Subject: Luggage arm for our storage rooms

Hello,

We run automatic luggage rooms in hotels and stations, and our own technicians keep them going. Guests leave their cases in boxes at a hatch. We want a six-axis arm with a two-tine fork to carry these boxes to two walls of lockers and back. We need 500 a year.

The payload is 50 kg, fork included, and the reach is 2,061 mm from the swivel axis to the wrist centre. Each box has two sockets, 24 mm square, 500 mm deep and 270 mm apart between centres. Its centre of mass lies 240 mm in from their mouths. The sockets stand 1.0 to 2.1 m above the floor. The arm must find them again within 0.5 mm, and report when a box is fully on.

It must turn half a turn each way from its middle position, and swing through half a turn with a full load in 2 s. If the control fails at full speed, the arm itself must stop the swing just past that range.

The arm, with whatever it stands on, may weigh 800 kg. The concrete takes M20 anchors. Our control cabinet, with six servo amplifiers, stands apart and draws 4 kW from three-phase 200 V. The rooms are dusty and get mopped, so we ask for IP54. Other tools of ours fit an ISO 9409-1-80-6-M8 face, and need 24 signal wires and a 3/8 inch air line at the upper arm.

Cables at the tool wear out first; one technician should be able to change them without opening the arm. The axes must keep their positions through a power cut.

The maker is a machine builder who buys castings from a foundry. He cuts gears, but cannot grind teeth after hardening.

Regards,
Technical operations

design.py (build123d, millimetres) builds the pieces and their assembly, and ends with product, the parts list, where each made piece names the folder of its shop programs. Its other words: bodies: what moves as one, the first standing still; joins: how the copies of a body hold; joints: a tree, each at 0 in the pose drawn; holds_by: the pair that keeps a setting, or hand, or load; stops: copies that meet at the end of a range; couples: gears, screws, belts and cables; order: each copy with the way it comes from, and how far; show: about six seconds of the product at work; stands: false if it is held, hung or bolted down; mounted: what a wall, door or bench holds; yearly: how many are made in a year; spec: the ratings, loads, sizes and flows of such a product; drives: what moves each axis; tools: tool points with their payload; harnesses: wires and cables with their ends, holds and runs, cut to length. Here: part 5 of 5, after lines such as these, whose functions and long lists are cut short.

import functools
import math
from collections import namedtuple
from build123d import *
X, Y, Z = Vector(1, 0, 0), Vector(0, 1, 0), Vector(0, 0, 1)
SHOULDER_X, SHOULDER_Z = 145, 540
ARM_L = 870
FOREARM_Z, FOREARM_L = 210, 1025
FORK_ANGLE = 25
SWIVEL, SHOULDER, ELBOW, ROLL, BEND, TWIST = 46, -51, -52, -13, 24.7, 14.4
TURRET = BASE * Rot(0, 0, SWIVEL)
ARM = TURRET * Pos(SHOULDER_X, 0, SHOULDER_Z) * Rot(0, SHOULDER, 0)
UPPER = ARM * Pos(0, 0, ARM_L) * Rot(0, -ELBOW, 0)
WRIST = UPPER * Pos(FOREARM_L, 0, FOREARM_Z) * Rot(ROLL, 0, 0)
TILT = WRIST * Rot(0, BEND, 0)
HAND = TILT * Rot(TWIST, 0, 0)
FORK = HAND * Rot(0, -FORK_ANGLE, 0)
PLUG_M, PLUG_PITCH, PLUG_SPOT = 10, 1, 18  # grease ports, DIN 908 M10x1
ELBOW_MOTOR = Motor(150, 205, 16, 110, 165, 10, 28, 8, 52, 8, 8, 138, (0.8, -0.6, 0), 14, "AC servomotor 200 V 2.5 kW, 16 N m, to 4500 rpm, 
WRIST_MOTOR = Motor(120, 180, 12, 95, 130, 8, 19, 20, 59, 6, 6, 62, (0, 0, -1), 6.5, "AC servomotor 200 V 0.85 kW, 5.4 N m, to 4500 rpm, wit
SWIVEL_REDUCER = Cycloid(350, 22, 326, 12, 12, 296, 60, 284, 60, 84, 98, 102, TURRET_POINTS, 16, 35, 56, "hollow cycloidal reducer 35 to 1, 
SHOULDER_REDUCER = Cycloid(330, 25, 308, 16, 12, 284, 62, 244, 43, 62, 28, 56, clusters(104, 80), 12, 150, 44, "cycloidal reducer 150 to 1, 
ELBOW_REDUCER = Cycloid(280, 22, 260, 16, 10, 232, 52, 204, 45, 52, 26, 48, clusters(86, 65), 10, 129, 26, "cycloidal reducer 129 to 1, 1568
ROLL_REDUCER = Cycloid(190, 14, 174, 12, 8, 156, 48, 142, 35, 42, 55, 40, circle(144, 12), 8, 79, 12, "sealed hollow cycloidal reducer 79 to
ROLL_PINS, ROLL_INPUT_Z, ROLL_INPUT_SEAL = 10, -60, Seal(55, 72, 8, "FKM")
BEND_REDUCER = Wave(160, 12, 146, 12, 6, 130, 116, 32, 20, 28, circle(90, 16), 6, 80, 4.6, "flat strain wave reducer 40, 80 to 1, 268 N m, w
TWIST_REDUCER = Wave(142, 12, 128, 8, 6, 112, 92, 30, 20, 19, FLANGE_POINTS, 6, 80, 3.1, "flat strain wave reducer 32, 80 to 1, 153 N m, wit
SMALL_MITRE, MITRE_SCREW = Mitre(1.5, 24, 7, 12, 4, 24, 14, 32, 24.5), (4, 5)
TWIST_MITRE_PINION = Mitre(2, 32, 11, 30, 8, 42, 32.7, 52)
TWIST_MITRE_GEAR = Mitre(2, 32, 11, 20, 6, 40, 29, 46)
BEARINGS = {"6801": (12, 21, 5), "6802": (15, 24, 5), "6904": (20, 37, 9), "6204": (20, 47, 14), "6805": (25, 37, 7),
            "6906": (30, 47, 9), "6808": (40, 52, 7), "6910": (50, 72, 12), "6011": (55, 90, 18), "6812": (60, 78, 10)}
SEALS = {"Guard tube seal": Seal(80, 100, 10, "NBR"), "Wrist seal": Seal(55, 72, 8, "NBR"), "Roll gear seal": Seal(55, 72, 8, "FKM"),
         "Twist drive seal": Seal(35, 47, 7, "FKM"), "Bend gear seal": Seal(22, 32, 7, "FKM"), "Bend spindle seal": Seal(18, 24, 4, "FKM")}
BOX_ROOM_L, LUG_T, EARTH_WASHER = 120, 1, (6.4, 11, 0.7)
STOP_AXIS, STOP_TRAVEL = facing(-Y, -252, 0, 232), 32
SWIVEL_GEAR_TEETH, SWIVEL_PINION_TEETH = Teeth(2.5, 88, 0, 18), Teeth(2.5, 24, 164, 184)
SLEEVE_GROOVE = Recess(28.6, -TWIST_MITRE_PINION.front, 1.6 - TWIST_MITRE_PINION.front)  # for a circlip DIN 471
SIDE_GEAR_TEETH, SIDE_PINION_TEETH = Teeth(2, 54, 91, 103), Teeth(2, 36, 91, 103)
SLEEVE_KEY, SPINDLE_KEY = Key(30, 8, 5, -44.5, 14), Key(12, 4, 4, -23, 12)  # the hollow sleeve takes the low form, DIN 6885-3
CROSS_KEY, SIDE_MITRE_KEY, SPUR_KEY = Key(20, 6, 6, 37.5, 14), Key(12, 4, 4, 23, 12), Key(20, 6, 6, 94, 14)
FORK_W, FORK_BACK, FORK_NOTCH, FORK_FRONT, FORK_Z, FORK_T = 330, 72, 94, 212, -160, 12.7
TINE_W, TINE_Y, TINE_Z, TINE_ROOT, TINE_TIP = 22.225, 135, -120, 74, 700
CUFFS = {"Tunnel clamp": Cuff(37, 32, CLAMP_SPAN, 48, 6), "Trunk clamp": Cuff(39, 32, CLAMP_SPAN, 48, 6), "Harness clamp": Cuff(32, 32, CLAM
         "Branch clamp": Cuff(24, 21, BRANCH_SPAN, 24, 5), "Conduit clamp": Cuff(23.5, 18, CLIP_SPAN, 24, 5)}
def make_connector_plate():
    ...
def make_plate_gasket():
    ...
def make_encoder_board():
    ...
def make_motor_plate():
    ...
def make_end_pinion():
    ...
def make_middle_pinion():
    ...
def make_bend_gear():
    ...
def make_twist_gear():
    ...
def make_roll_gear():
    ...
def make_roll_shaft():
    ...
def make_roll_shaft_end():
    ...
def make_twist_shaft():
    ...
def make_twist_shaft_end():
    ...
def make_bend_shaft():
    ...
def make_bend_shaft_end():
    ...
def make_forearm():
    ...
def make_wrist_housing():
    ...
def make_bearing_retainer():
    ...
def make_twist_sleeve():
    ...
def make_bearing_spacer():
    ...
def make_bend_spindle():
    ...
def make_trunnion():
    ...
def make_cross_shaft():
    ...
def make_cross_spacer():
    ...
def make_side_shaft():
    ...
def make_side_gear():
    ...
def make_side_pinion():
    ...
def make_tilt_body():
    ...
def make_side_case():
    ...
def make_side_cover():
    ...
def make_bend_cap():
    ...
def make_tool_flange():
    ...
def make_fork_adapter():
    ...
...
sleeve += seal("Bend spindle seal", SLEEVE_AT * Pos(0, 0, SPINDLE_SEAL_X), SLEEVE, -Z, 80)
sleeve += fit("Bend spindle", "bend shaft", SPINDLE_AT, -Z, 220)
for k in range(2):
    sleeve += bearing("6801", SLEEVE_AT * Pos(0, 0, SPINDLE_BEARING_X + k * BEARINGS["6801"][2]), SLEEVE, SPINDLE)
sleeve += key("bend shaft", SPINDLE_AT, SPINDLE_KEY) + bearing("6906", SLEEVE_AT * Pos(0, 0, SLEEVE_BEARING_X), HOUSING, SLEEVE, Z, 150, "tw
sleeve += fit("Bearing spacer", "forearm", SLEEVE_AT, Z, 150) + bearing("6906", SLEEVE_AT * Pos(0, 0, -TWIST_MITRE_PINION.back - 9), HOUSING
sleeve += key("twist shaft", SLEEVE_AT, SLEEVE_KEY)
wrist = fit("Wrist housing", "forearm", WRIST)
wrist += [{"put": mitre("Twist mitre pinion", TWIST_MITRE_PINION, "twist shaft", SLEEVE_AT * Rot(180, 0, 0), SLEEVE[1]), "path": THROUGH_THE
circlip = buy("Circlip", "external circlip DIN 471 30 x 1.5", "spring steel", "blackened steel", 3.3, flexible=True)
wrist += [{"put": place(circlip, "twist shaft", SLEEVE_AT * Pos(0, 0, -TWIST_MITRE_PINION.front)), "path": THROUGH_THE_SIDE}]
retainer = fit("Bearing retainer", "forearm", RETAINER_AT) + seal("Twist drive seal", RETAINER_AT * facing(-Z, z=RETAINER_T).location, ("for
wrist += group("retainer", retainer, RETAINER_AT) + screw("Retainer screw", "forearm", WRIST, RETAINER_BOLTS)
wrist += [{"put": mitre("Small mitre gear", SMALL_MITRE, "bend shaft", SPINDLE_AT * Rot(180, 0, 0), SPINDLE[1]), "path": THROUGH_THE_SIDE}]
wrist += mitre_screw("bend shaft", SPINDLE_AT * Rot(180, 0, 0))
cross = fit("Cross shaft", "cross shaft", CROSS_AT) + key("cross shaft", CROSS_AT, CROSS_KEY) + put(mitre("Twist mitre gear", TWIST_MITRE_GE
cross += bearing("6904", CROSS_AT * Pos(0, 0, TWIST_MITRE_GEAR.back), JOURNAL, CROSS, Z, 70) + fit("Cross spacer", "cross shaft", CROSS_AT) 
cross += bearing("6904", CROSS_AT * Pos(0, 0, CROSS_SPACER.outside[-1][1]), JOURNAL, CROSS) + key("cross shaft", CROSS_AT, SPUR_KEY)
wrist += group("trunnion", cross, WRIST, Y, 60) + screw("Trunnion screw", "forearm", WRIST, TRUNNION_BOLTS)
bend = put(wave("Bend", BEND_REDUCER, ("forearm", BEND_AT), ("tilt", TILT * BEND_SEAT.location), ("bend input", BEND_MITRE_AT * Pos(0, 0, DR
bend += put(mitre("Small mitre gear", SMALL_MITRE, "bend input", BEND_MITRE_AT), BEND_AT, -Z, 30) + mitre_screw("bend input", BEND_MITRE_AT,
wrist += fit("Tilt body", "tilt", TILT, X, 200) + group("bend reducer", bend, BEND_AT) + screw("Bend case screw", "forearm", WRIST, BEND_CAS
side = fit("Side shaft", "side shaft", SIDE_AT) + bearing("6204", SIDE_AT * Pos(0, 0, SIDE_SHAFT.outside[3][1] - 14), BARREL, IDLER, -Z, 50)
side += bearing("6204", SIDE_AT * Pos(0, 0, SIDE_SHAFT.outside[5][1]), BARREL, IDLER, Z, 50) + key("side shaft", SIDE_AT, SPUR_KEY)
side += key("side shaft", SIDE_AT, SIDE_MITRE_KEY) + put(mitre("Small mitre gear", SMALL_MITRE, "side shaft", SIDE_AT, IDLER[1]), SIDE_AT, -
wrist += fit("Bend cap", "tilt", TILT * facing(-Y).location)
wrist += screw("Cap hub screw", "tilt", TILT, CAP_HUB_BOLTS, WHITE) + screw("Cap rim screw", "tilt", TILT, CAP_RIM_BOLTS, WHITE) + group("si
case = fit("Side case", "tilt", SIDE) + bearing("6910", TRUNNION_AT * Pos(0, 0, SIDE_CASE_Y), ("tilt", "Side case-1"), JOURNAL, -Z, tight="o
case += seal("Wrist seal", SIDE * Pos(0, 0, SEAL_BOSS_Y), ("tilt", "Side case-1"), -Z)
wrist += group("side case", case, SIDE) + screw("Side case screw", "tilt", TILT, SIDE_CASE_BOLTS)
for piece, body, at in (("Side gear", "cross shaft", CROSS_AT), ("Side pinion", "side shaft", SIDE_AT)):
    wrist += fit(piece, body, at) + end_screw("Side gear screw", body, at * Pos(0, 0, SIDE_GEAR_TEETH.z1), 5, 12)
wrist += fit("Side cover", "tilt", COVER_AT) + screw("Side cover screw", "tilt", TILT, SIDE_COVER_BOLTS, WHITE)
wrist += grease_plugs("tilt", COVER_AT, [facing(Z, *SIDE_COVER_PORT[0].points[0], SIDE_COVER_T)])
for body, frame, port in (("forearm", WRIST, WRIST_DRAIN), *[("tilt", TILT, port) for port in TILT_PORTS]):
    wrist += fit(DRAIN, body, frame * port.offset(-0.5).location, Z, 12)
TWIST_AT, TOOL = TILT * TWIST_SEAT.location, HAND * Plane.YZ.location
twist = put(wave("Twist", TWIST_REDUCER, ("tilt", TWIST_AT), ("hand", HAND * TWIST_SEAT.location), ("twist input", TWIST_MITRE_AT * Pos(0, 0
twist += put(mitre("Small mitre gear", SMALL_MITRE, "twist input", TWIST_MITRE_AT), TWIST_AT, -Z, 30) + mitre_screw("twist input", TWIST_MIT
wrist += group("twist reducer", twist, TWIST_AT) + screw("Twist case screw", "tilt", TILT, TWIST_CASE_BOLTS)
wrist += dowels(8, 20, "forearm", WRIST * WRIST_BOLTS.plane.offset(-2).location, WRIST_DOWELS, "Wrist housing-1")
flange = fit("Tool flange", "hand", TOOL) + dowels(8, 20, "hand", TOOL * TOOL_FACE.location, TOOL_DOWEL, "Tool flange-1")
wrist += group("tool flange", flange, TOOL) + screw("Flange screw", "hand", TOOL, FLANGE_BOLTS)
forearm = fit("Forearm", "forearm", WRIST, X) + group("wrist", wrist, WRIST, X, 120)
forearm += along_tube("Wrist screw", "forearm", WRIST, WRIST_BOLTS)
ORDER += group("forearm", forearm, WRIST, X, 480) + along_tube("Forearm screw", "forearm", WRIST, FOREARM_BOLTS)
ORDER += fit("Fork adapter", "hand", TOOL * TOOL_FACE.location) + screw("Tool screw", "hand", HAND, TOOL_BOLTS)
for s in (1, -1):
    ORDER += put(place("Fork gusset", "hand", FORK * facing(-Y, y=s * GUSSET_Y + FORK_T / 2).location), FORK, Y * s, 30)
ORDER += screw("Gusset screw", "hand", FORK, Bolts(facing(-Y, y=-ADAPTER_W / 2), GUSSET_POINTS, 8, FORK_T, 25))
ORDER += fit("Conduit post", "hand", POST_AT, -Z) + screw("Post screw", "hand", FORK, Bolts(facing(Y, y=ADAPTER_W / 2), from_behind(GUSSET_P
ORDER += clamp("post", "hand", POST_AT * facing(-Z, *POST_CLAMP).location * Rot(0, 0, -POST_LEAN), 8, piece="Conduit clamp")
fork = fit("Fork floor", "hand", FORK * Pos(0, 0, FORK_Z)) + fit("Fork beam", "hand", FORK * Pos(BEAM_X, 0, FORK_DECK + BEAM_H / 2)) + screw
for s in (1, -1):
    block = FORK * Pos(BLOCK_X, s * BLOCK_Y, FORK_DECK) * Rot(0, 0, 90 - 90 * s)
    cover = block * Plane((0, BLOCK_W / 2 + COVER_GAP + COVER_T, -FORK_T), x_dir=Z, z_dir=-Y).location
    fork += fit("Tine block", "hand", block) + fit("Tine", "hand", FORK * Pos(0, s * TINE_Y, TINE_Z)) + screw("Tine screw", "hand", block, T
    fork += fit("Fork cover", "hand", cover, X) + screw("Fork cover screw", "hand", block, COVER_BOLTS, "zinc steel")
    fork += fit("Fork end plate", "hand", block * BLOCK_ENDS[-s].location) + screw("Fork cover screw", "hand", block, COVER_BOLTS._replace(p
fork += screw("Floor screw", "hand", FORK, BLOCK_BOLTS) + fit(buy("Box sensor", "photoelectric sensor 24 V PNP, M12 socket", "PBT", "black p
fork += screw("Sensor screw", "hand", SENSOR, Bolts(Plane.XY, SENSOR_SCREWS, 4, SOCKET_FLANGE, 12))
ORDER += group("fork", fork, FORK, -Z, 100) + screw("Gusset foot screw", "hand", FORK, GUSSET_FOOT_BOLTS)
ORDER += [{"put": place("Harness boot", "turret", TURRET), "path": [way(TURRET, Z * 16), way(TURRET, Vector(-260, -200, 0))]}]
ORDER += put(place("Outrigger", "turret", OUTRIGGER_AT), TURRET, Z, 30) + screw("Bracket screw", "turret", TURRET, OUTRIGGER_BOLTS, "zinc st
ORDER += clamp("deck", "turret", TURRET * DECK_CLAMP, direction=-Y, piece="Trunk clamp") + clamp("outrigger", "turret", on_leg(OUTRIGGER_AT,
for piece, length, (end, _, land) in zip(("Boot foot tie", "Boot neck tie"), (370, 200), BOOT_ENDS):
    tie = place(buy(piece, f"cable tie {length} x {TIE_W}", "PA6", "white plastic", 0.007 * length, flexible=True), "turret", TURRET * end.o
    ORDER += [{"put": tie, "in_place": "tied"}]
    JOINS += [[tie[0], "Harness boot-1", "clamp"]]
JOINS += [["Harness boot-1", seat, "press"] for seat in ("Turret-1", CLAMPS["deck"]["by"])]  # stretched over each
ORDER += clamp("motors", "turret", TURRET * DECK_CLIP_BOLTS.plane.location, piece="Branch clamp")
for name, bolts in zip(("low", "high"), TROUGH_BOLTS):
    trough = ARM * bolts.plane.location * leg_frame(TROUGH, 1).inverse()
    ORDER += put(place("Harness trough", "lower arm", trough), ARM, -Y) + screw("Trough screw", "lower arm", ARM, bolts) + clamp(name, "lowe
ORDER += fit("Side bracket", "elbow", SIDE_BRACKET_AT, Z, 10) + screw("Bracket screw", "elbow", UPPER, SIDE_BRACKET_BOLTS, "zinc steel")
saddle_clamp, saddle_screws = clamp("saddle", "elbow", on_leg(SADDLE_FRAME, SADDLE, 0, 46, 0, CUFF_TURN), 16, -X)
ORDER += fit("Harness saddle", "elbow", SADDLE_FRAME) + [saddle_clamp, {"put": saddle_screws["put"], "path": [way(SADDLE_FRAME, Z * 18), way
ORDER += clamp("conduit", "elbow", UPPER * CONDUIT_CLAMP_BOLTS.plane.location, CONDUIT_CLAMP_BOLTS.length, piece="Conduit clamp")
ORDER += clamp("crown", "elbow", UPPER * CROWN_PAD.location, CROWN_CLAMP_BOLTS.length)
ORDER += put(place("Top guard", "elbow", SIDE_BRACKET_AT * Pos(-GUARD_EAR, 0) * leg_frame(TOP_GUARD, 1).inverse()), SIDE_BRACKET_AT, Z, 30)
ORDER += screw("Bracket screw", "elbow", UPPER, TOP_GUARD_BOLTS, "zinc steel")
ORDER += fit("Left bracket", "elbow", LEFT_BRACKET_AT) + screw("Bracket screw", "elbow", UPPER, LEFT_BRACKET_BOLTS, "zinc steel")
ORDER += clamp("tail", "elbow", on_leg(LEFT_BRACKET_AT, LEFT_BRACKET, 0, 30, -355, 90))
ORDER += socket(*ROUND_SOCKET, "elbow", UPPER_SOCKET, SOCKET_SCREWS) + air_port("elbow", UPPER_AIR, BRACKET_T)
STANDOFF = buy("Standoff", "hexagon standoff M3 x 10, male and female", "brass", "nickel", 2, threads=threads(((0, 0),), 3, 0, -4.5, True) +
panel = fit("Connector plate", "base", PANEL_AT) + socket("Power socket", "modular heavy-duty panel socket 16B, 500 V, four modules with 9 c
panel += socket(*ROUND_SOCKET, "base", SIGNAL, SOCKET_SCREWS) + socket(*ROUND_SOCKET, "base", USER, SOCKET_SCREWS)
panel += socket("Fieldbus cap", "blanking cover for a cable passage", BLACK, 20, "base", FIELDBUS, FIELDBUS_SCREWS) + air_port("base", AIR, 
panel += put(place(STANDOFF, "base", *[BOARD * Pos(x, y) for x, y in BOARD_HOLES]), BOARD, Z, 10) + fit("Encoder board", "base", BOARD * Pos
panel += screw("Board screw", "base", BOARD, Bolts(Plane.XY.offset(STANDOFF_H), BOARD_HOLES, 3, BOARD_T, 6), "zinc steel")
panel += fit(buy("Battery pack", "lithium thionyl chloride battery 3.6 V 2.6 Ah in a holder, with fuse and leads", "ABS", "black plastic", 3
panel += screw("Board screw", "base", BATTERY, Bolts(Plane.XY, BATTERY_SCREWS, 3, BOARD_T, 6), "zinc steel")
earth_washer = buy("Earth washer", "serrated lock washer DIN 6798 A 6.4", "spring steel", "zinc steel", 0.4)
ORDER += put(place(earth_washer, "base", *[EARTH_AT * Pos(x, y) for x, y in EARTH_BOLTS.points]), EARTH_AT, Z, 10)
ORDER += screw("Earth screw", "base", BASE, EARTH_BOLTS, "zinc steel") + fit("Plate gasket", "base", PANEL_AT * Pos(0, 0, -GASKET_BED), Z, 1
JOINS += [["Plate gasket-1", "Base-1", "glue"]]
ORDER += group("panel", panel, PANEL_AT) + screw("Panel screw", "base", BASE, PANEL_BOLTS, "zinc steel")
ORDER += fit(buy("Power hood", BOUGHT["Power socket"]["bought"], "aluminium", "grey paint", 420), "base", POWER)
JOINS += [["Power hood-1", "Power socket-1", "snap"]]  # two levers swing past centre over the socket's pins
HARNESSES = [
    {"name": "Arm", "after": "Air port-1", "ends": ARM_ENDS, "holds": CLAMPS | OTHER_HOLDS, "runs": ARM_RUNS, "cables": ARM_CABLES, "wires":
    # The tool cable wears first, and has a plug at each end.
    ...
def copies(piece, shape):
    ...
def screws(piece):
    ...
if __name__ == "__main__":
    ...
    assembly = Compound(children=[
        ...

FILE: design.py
        *screws("Elbow case screw"),  # Elbow case screw
        *copies("Bearing 6812 outer ring", make_bearing_ring(*BEARINGS["6812"], outer=True)),  # Bearing 6812 outer ring
        *copies("Bearing 6812 inner ring", make_bearing_ring(*BEARINGS["6812"], outer=False)),  # Bearing 6812 inner ring
        *copies("Bearing 6812 cage", make_bearing_cage(*BEARINGS["6812"])),  # Bearing 6812 cage
        PLACES["Roll gear"][0] * make_roll_gear(),  # Roll gear-1
        PLACES["Roll gear seal"][0] * make_shaft_seal(SEALS["Roll gear seal"]),  # Roll gear seal-1
        *copies("Twist drive seal", make_shaft_seal(SEALS["Twist drive seal"])),  # Twist drive seal
        PLACES["Bend gear seal"][0] * make_shaft_seal(SEALS["Bend gear seal"]),  # Bend gear seal-1
        *copies("Bearing 6808 outer ring", make_bearing_ring(*BEARINGS["6808"], outer=True)),  # Bearing 6808 outer ring
        *copies("Bearing 6808 inner ring", make_bearing_ring(*BEARINGS["6808"], outer=False)),  # Bearing 6808 inner ring
        *copies("Bearing 6808 cage", make_bearing_cage(*BEARINGS["6808"])),  # Bearing 6808 cage
        PLACES["Twist gear"][0] * make_twist_gear(),  # Twist gear-1
        *copies("Bearing 6805 outer ring", make_bearing_ring(*BEARINGS["6805"], outer=True)),  # Bearing 6805 outer ring
        *copies("Bearing 6805 inner ring", make_bearing_ring(*BEARINGS["6805"], outer=False)),  # Bearing 6805 inner ring
        *copies("Bearing 6805 cage", make_bearing_cage(*BEARINGS["6805"])),  # Bearing 6805 cage
        PLACES["Bend gear"][0] * make_bend_gear(),  # Bend gear-1
        PLACES["Bore cap"][0] * make_bore_cap(),  # Bore cap-1
        PLACES["Wave spring"][0] * make_wave_spring(),  # Wave spring-1
        *copies("Dowel 6 mm", make_ring(0, 6, 20)),  # Dowel 6 mm
        PLACES["Motor plate"][0] * make_motor_plate(),  # Motor plate-1
        *screws("Motor plate screw"),  # Motor plate screw
        PLACES["Elbow motor case"][0] * make_motor_case(ELBOW_MOTOR),  # Elbow motor case-1
        PLACES["Elbow motor stator"][0] * make_motor_stator(ELBOW_MOTOR),  # Elbow motor stator-1
        PLACES["Elbow motor rotor"][0] * make_motor_rotor(ELBOW_MOTOR),  # Elbow motor rotor-1
        *copies("Elbow motor bearing", make_motor_bearing(ELBOW_MOTOR)),  # Elbow motor bearing
        PLACES["Elbow motor brake"][0] * make_motor_brake(ELBOW_MOTOR),  # Elbow motor brake-1
        PLACES["Elbow motor encoder"][0] * make_motor_encoder(ELBOW_MOTOR),  # Elbow motor encoder-1
        *screws("Elbow input screw"),  # Elbow input screw
        *screws("Elbow motor screw"),  # Elbow motor screw
        *copies("Wrist motor case", make_motor_case(WRIST_MOTOR)),  # Wrist motor case
        *copies("Wrist motor stator", make_motor_stator(WRIST_MOTOR)),  # Wrist motor stator
        *copies("Wrist motor rotor", make_motor_rotor(WRIST_MOTOR)),  # Wrist motor rotor
        *copies("Wrist motor bearing", make_motor_bearing(WRIST_MOTOR)),  # Wrist motor bearing
        *copies("Wrist motor brake", make_motor_brake(WRIST_MOTOR)),  # Wrist motor brake
        *copies("Wrist motor encoder", make_motor_encoder(WRIST_MOTOR)),  # Wrist motor encoder
        *copies("End pinion", make_end_pinion()),  # End pinion
        *copies("End washer M6", make_ring(*END_WASHERS[6])),  # End washer M6
        *screws("Pinion screw"),  # Pinion screw
        PLACES["Middle pinion"][0] * make_middle_pinion(),  # Middle pinion-1
        *screws("Wrist motor screw"),  # Wrist motor screw
        *screws("Upper hub screw"),  # Upper hub screw
        PLACES["Roll shaft"][0] * make_roll_shaft(),  # Roll shaft-1
        *copies("Roll shaft end", make_roll_shaft_end()),  # Roll shaft end
        PLACES["Roll reducer housing"][0] * make_roll_case(),  # Roll reducer housing-1
        PLACES["Roll reducer output"][0] * make_roll_carrier(),  # Roll reducer output-1
        *copies("Roll reducer disc", make_roll_disc()),  # Roll reducer disc
        *copies("Roll reducer bearing", make_cycloid_bearing(ROLL_REDUCER)),  # Roll reducer bearing
        PLACES["Roll reducer seal"][0] * make_cycloid_seal(ROLL_REDUCER),  # Roll reducer seal-1
        PLACES["Roll reducer gasket"][0] * make_cycloid_gasket(ROLL_REDUCER),  # Roll reducer gasket-1
        *copies("Roll reducer input seal", make_shaft_seal(ROLL_INPUT_SEAL)),  # Roll reducer input seal
        PLACES["Roll reducer input"][0] * make_roll_input(),  # Roll reducer input-1
        *screws("Roll case screw"),  # Roll case screw
        PLACES["Forearm"][0] * make_forearm(),  # Forearm-1
        *screws("Forearm screw"),  # Forearm screw
        PLACES["Twist shaft"][0] * make_twist_shaft(),  # Twist shaft-1
        *copies("Twist shaft end", make_twist_shaft_end()),  # Twist shaft end
        PLACES["Bend shaft"][0] * make_bend_shaft(),  # Bend shaft-1
        *copies("Bend shaft end", make_bend_shaft_end()),  # Bend shaft end
        PLACES["Twist sleeve"][0] * make_twist_sleeve(),  # Twist sleeve-1
        PLACES["Bearing 6802 outer ring"][0] * make_bearing_ring(*BEARINGS["6802"], outer=True),  # Bearing 6802 outer ring-1
        PLACES["Bearing 6802 inner ring"][0] * make_bearing_ring(*BEARINGS["6802"], outer=False),  # Bearing 6802 inner ring-1
        PLACES["Bearing 6802 cage"][0] * make_bearing_cage(*BEARINGS["6802"]),  # Bearing 6802 cage-1
        PLACES["Bend spindle"][0] * make_bend_spindle(),  # Bend spindle-1
        PLACES["Bend spindle seal"][0] * make_shaft_seal(SEALS["Bend spindle seal"]),  # Bend spindle seal-1
        *copies("Bearing 6801 outer ring", make_bearing_ring(*BEARINGS["6801"], outer=True)),  # Bearing 6801 outer ring
        *copies("Bearing 6801 inner ring", make_bearing_ring(*BEARINGS["6801"], outer=False)),  # Bearing 6801 inner ring
        *copies("Bearing 6801 cage", make_bearing_cage(*BEARINGS["6801"])),  # Bearing 6801 cage
        *copies("Key 4 mm", make_key(SPINDLE_KEY)),  # Key 4 mm
        *copies("Bearing 6906 outer ring", make_bearing_ring(*BEARINGS["6906"], outer=True)),  # Bearing 6906 outer ring
        *copies("Bearing 6906 inner ring", make_bearing_ring(*BEARINGS["6906"], outer=False)),  # Bearing 6906 inner ring
        *copies("Bearing 6906 cage", make_bearing_cage(*BEARINGS["6906"])),  # Bearing 6906 cage
        PLACES["Bearing spacer"][0] * make_bearing_spacer(),  # Bearing spacer-1
        PLACES["Key 8 mm"][0] * make_key(SLEEVE_KEY),  # Key 8 mm-1
        PLACES["Wrist housing"][0] * make_wrist_housing(),  # Wrist housing-1
        PLACES["Twist mitre pinion"][0] * make_mitre_gear(TWIST_MITRE_PINION),  # Twist mitre pinion-1
        PLACES["Circlip"][0] * make_circlip(SLEEVE_GROOVE.d, 36.5, 1.5),  # Circlip-1
        PLACES["Bearing retainer"][0] * make_bearing_retainer(),  # Bearing retainer-1
        *screws("Retainer screw"),  # Retainer screw
        *copies("Small mitre gear", make_mitre_gear(SMALL_MITRE)),  # Small mitre gear
        *copies("Set screw M4x5", make_set_screw(*MITRE_SCREW)),  # Set screw M4x5
        PLACES["Cross shaft"][0] * make_cross_shaft(),  # Cross shaft-1
        PLACES["Cross spacer"][0] * make_cross_spacer(),  # Cross spacer-1
        *copies("Key 6 mm", make_key(SPUR_KEY)),  # Key 6 mm
        PLACES["Twist mitre gear"][0] * make_mitre_gear(TWIST_MITRE_GEAR),  # Twist mitre gear-1
        *copies("Bearing 6904 outer ring", make_bearing_ring(*BEARINGS["6904"], outer=True)),  # Bearing 6904 outer ring
        *copies("Bearing 6904 inner ring", make_bearing_ring(*BEARINGS["6904"], outer=False)),  # Bearing 6904 inner ring
        *copies("Bearing 6904 cage", make_bearing_cage(*BEARINGS["6904"])),  # Bearing 6904 cage
        PLACES["Trunnion"][0] * make_trunnion(),  # Trunnion-1
        *screws("Trunnion screw"),  # Trunnion screw
        PLACES["Bend reducer housing"][0] * make_wave_housing(BEND_REDUCER),  # Bend reducer housing-1
        PLACES["Bend reducer output"][0] * make_wave_output(BEND_REDUCER),  # Bend reducer output-1
        PLACES["Bend reducer input"][0] * make_wave_input(BEND_REDUCER),  # Bend reducer input-1
        PLACES["Tilt body"][0] * make_tilt_body(),  # Tilt body-1
        *screws("Bend case screw"),  # Bend case screw
        PLACES["Side shaft"][0] * make_side_shaft(),  # Side shaft-1
        *copies("Bearing 6204 outer ring", make_bearing_ring(*BEARINGS["6204"], outer=True)),  # Bearing 6204 outer ring
        *copies("Bearing 6204 inner ring", make_bearing_ring(*BEARINGS["6204"], outer=False)),  # Bearing 6204 inner ring
        *copies("Bearing 6204 cage", make_bearing_cage(*BEARINGS["6204"])),  # Bearing 6204 cage
        PLACES["Bend cap"][0] * make_bend_cap(),  # Bend cap-1
        *screws("Cap hub screw"),  # Cap hub screw
        *screws("Cap rim screw"),  # Cap rim screw
        PLACES["Side case"][0] * make_side_case(),  # Side case-1
        PLACES["Bearing 6910 outer ring"][0] * make_bearing_ring(*BEARINGS["6910"], outer=True),  # Bearing 6910 outer ring-1
        PLACES["Bearing 6910 inner ring"][0] * make_bearing_ring(*BEARINGS["6910"], outer=False),  # Bearing 6910 inner ring-1
        PLACES["Bearing 6910 cage"][0] * make_bearing_cage(*BEARINGS["6910"]),  # Bearing 6910 cage-1
        PLACES["Wrist seal"][0] * make_shaft_seal(SEALS["Wrist seal"]),  # Wrist seal-1
        *screws("Side case screw"),  # Side case screw
        PLACES["Side gear"][0] * make_side_gear(),  # Side gear-1
        *copies("End washer M5", make_ring(*END_WASHERS[5])),  # End washer M5
        *screws("Side gear screw"),  # Side gear screw
        PLACES["Side pinion"][0] * make_side_pinion(),  # Side pinion-1
        PLACES["Side cover"][0] * make_side_cover(),  # Side cover-1
        *screws("Side cover screw"),  # Side cover screw
        *copies("Drain plug", make_set_screw(PLUG_M, 8)),  # Drain plug
        PLACES["Twist reducer housing"][0] * make_wave_housing(TWIST_REDUCER),  # Twist reducer housing-1
        PLACES["Twist reducer output"][0] * make_wave_output(TWIST_REDUCER),  # Twist reducer output-1
        PLACES["Twist reducer input"][0] * make_wave_input(TWIST_REDUCER),  # Twist reducer input-1
        *screws("Twist case screw"),  # Twist case screw
        PLACES["Tool flange"][0] * make_tool_flange(),  # Tool flange-1
        *screws("Flange screw"),  # Flange screw
        *screws("Wrist screw"),  # Wrist screw
        *copies("Conduit clamp", make_clamp(*CUFFS["Conduit clamp"])),  # Conduit clamp
        *screws("Clamp screw M5x10"),  # Clamp screw M5x10
        *screws("Clamp screw M5x8"),  # Clamp screw M5x8
        *screws("Clamp screw M5x16"),  # Clamp screw M5x16
        *copies("Dowel 8 mm", make_ring(0, 8, 20)),  # Dowel 8 mm
        PLACES["Fork adapter"][0] * make_fork_adapter(),  # Fork adapter-1
        *screws("Tool screw"),  # Tool screw
        *copies("Fork gusset", make_fork_gusset()),  # Fork gusset
        *screws("Gusset screw"),  # Gusset screw
        PLACES["Conduit post"][0] * make_conduit_post(),  # Conduit post-1
        *screws("Post screw"),  # Post screw
        PLACES["Fork floor"][0] * make_fork_floor(),  # Fork floor-1
        PLACES["Fork beam"][0] * make_fork_beam(),  # Fork beam-1
        *screws("Floor screw"),  # Floor screw
        *copies("Tine block", make_tine_block()),  # Tine block
        *copies("Tine", make_tine()),  # Tine
        *screws("Tine screw"),  # Tine screw

        *copies("Fork cover", make_fork_cover()),  # Fork cover
        *copies("Fork end plate", make_fork_end_plate()),  # Fork end plate
        *screws("Fork cover screw"),  # Fork cover screw
        PLACES["Box sensor"][0] * make_box_sensor(),  # Box sensor-1
        *screws("Sensor screw"),  # Sensor screw
        *screws("Gusset foot screw"),  # Gusset foot screw
        PLACES["Outrigger"][0] * make_outrigger(),  # Outrigger-1
        PLACES["Harness boot"][0] * make_harness_boot(),  # Harness boot-1
        PLACES["Boot foot tie"][0] * make_boot_tie(BOOT_ENDS[0][1]),  # Boot foot tie-1
        PLACES["Boot neck tie"][0] * make_boot_tie(BOOT_ENDS[1][1]),  # Boot neck tie-1
        *screws("Bracket screw"),  # Bracket screw
        *screws("Clamp screw M6x10"),  # Clamp screw M6x10
        *copies("Harness clamp", make_clamp(*CUFFS["Harness clamp"])),  # Harness clamp
        PLACES["Branch clamp"][0] * make_clamp(*CUFFS["Branch clamp"]),  # Branch clamp-1
        *copies("Harness trough", make_harness_trough()),  # Harness trough
        *screws("Trough screw"),  # Trough screw
        PLACES["Side bracket"][0] * make_side_bracket(),  # Side bracket-1
        *screws("Clamp screw M6x16"),  # Clamp screw M6x16
        PLACES["Harness saddle"][0] * make_harness_saddle(),  # Harness saddle-1
        PLACES["Top guard"][0] * make_top_guard(),  # Top guard-1
        PLACES["Left bracket"][0] * make_left_bracket(),  # Left bracket-1
        *copies("Round socket", make_round_socket()),  # Round socket
        *screws("Socket screw"),  # Socket screw
        *copies("Air port", make_air_port()),  # Air port
        *copies("Air port nut", make_air_port_nut()),  # Air port nut
        PLACES["Connector plate"][0] * make_connector_plate(),  # Connector plate-1
        PLACES["Power socket"][0] * make_power_socket(),  # Power socket-1
        PLACES["Fieldbus cap"][0] * make_fieldbus_cap(),  # Fieldbus cap-1
        *copies("Standoff", make_standoff()),  # Standoff
        PLACES["Encoder board"][0] * make_encoder_board(),  # Encoder board-1
        *screws("Board screw"),  # Board screw
        PLACES["Battery pack"][0] * make_battery_pack(),  # Battery pack-1
        *screws("Earth screw"),  # Earth screw
        *copies("Earth washer", make_ring(*EARTH_WASHER)),  # Earth washer
        PLACES["Plate gasket"][0] * make_plate_gasket(),  # Plate gasket-1
        *screws("Panel screw"),  # Panel screw
        PLACES["Power hood"][0] * make_power_hood(),  # Power hood-1
    ])

# ================================================================ product
IRON, CAST_ALLOY, ALLOY, MILD = "ductile iron", "aluminium A356", "aluminium 6061-T6", "mild steel S235"
GEAR_STEEL = SHAFT_STEEL = "alloy steel 42CrMo4"
MADE = (
    (MILD, WHITE, ("Pedestal foot", "Pedestal shell", "Pedestal back", "Pedestal hatch", "Pedestal top")),
    (MILD, "grey paint", ("Connector plate",)),
    ("rubber NBR", "black rubber", ("Plate gasket",)),
    (IRON, WHITE, ("Base", "Turret", "Lower arm")),
    (CAST_ALLOY, WHITE, ("Elbow housing", "Forearm", "Wrist housing", "Tilt body")),
    (ALLOY, WHITE, ("Motor plate", "Side case", "Side cover", "Bend cap")),
    (GEAR_STEEL, STEEL, ("Swivel gear", "Swivel pinion", "End pinion", "Middle pinion", "Roll gear", "Twist gear", "Bend gear", "Side gear", "Side pinion")),
    (SHAFT_STEEL, STEEL, ("Roll shaft", "Roll shaft end", "Twist shaft", "Twist shaft end", "Bend shaft", "Bend shaft end", "Twist sleeve", "Bend spindle", "Cross shaft", "Side shaft")),
    ("steel C45", "blackened steel", ("Guard tube", "Trunnion", "Tool flange")),
    (MILD, "blackened steel", ("Bearing spacer", "Cross spacer")),
    (ALLOY, "black anodised aluminium", ("Fork beam",)),
    (ALLOY, "anodised aluminium", ("Bearing retainer", "Fork adapter", "Fork gusset", "Fork floor", "Tine block")),
    (SHAFT_STEEL, "zinc steel", ("Stop rod", "Stop slider")),
    (MILD, "zinc steel", ("Crush tube",)),
    ("acetal (POM)", "white plastic", ("Cable liner",)),
    ("rubber NBR", "grey rubber", ("Harness boot",)),
    ("steel C45", "nickel", ("Tine",)),
    ("stainless steel 304", "stainless steel", ("Fork cover", "Fork end plate", "Rating plate")),
    ("structural steel S355", BLACK, ("Outrigger", "Harness trough", "Side bracket", "Harness saddle", "Top guard", "Left bracket", "Conduit post")),
    ("FR4", "green", ("Encoder board",)),
)


def hinge(name, on, moves, frame, axis=Z, limits=None, drawn=0):
    joint = {"name": name, "type": "hinge", "on": on, "moves": moves, "at": spot(frame), "axis": way(frame, axis)}
    return joint | ({"range": [v - drawn for v in limits]} if limits else {})


def couple(follows, drive, ratio, follower, driver, unit=False):
    return {"follows": follows, "drive": drive, "ratio": ratio, "between": [follower, driver]} | ({"unit": True} if unit else {})


def drive(joint, motor, copy, rated, peak, speed, **more):
    return {"joint": joint, "by": [f"{motor} motor stator-{copy}", f"{motor} motor rotor-{copy}"], "rated": rated, "peak": peak, "speed": speed, "brake": True, **more}


def reach(swivel, out, up, seconds):
    """A move that brings the wrist centre so far out from the swivel axis and above the foot, with the fork level."""
    x, z, forearm = out - SHOULDER_X, up - SHOULDER_Z, math.hypot(FOREARM_L, FOREARM_Z)
    span = math.hypot(x, z)
    lean = math.atan2(x, z) - math.acos((ARM_L**2 + span**2 - forearm**2) / (2 * ARM_L * span))
    rise = math.degrees(math.atan2(z - ARM_L * math.cos(lean), x - ARM_L * math.sin(lean)) - math.atan2(FOREARM_Z, FOREARM_L))
    angles = {"swivel": swivel - SWIVEL, "shoulder": math.degrees(lean) - SHOULDER, "elbow": rise + math.degrees(lean) - ELBOW, "roll": -ROLL, "bend": rise + FORK_ANGLE - BEND, "twist": -TWIST}
    return {"move": {name: round(v, 1) for name, v in angles.items()}, "seconds": seconds}


product = {
    "name": "Six-axis luggage storage arm",
    "yearly": 500,
    "pieces": {name: {"folder": name.lower().replace(" ", "_"), "material": material, "finish": finish} for material, finish, names in MADE for name in names} | BOUGHT,
    "bodies": BODIES,
    "joins": JOINS,
    # The controller limits the six axes, and a slider on the base stops the swivel if it overruns. The pads for optional stops on shoulder and elbow are bare.
    "joints": [
        hinge("swivel", "base", "turret", TURRET, Z, (-180, 180), SWIVEL),
        hinge("shoulder", "turret", "lower arm", ARM, Y, (-90, 135), SHOULDER),
        hinge("elbow", "lower arm", "elbow", UPPER, -Y, (-80, 206), ELBOW),
        hinge("roll", "elbow", "forearm", WRIST, X, (-360, 360), ROLL),
        hinge("bend", "forearm", "tilt", TILT, Y, (-125, 125), BEND),
        hinge("twist", "tilt", "hand", HAND, X, (-360, 360), TWIST),
        hinge("stop slider", "base", "stop slider", STOP_AT, Z, (-STOP_TRAVEL, STOP_TRAVEL)) | {"type": "slide", "holds_by": "load"},  # it runs freely, pushed by the turret's dog
        hinge("centre gear", "turret", "centre gear", CENTRE),
        hinge("swivel rotor", "turret", "swivel rotor", SWIVEL_MOTOR_AT, -Z),
        hinge("shoulder rotor", "turret", "shoulder rotor", SHOULDER_MOTOR_AT, -Z),
        hinge("elbow rotor", "elbow", "elbow rotor", ELBOW_MOTOR_AT),
        *[hinge(body, on, body, at) for axis, at in WRIST_MOTORS.items() for on, body in zip(("elbow", *SHARES[axis]), (*SHARES[axis], f"{axis} rotor"))],
        hinge("roll shaft", "elbow", "roll shaft", LINE),
        hinge("twist shaft by bend", "forearm", "twist shaft by bend", LINE),
        hinge("twist shaft", "twist shaft by bend", "twist shaft", LINE),
        hinge("bend shaft", "forearm", "bend shaft", LINE),
        hinge("bend input", "forearm", "bend input", WRIST, Y),
        hinge("cross shaft", "tilt", "cross shaft", CROSS_AT),
        hinge("side shaft", "tilt", "side shaft", SIDE_AT),
        hinge("twist input", "tilt", "twist input", TWIST_AT),
    ],
    "stops": [{"joint": "stop slider", "at": s * STOP_TRAVEL, "between": ["Stop slider-1", f"Crush tube-{k}"]} for k, s in enumerate((-1, 1), 1)],
    "couples": [
        couple("centre gear", "swivel", -SWIVEL_REDUCER.ratio, "Swivel reducer input-1", "Swivel reducer carrier-1", True),
        couple("swivel rotor", "centre gear", -SWIVEL_GEAR_TEETH.count / SWIVEL_PINION_TEETH.count, "Swivel pinion-1", "Swivel gear-1"),
        couple("shoulder rotor", "shoulder", SHOULDER_REDUCER.ratio, "Shoulder reducer input-1", "Shoulder reducer carrier-1", True),
        couple("elbow rotor", "elbow", -ELBOW_REDUCER.ratio, "Elbow reducer input-1", "Elbow reducer carrier-1", True),
        couple("roll shaft", "roll", -ROLL_REDUCER.ratio, "Roll reducer input-1", "Roll reducer output-1", True),
        couple("roll rotor", "roll shaft", -1, "End pinion-1", "Roll gear-1"),
        couple("bend input", "bend", -BEND_REDUCER.ratio, "Bend reducer input-1", "Bend reducer output-1", True),
        couple("bend shaft", "bend input", -1, "Small mitre gear-1", "Small mitre gear-2"),
        couple("bend rotor", "bend shaft", -1, "End pinion-2", "Bend gear-1"),
        couple("twist input", "twist", -TWIST_REDUCER.ratio, "Twist reducer input-1", "Twist reducer output-1", True),
        couple("side shaft", "twist input", -1, "Small mitre gear-3", "Small mitre gear-4"),
        couple("cross shaft", "side shaft", -SIDE_PINION_TEETH.count / SIDE_GEAR_TEETH.count, "Side gear-1", "Side pinion-1"),
        couple("twist shaft", "cross shaft", 1, "Twist mitre pinion-1", "Twist mitre gear-1"),
        couple("twist rotor", "twist shaft", -1, "Middle pinion-1", "Twist gear-1"),
        couple("bend rotor by roll", "roll", -1, "End pinion-2", "Bend gear-1"),
        couple("twist rotor by roll", "roll", -1, "Middle pinion-1", "Twist gear-1"),
        couple("twist shaft by bend", "bend", 1, "Twist mitre pinion-1", "Twist mitre gear-1"),
        couple("twist rotor by bend", "twist shaft by bend", -1, "Middle pinion-1", "Twist gear-1"),
    ],
    # Rated torque is the lesser of the reducer's rating and motor torque x ratio x efficiency.
    "drives": [
        drive("swivel", "Large", 1, 1960, 4900, 180),
        drive("shoulder", "Large", 2, 3360, 8400, 178),
        drive("elbow", "Elbow", 1, 1560, 3900, 178),
        drive("roll", "Wrist", 1, 300, 800, 250),
        drive("bend", "Wrist", 2, 268, 670, 250, **{"with": "roll"}),
        drive("twist", "Wrist", 3, 153, 390, 360, **{"with": "bend"}),  # it turns with roll as well
    ],
    "tools": [{"on": "Tine-1", "at": spot(FORK, (FORK_FRONT + TINE_TIP) / 2, 0, TINE_Z), "payload_kg": 50}],
    "harnesses": HARNESSES,
    "order": ORDER,
    "show": [
        reach(95, 750, 1500, 1.2), reach(95, 1200, 1500, 0.8), reach(95, 1200, 1525, 0.3), reach(95, 750, 1525, 0.8),
        reach(-90, 900, 700, 2), reach(-90, 1350, 700, 0.8), reach(-90, 900, 680, 0.7),
        {"move": dict.fromkeys(("swivel", "shoulder", "elbow", "roll", "bend", "twist"), 0), "seconds": 1.6},
    ],
    "stands": False,
    "mounted": ["Pedestal foot-1"],  # on eight M20 floor anchors, inside a guarded cell
    "spec": {"grams": 550000 + 145000 + 10000, "volts": 200, "watts": 4000, "ip": 54},
}
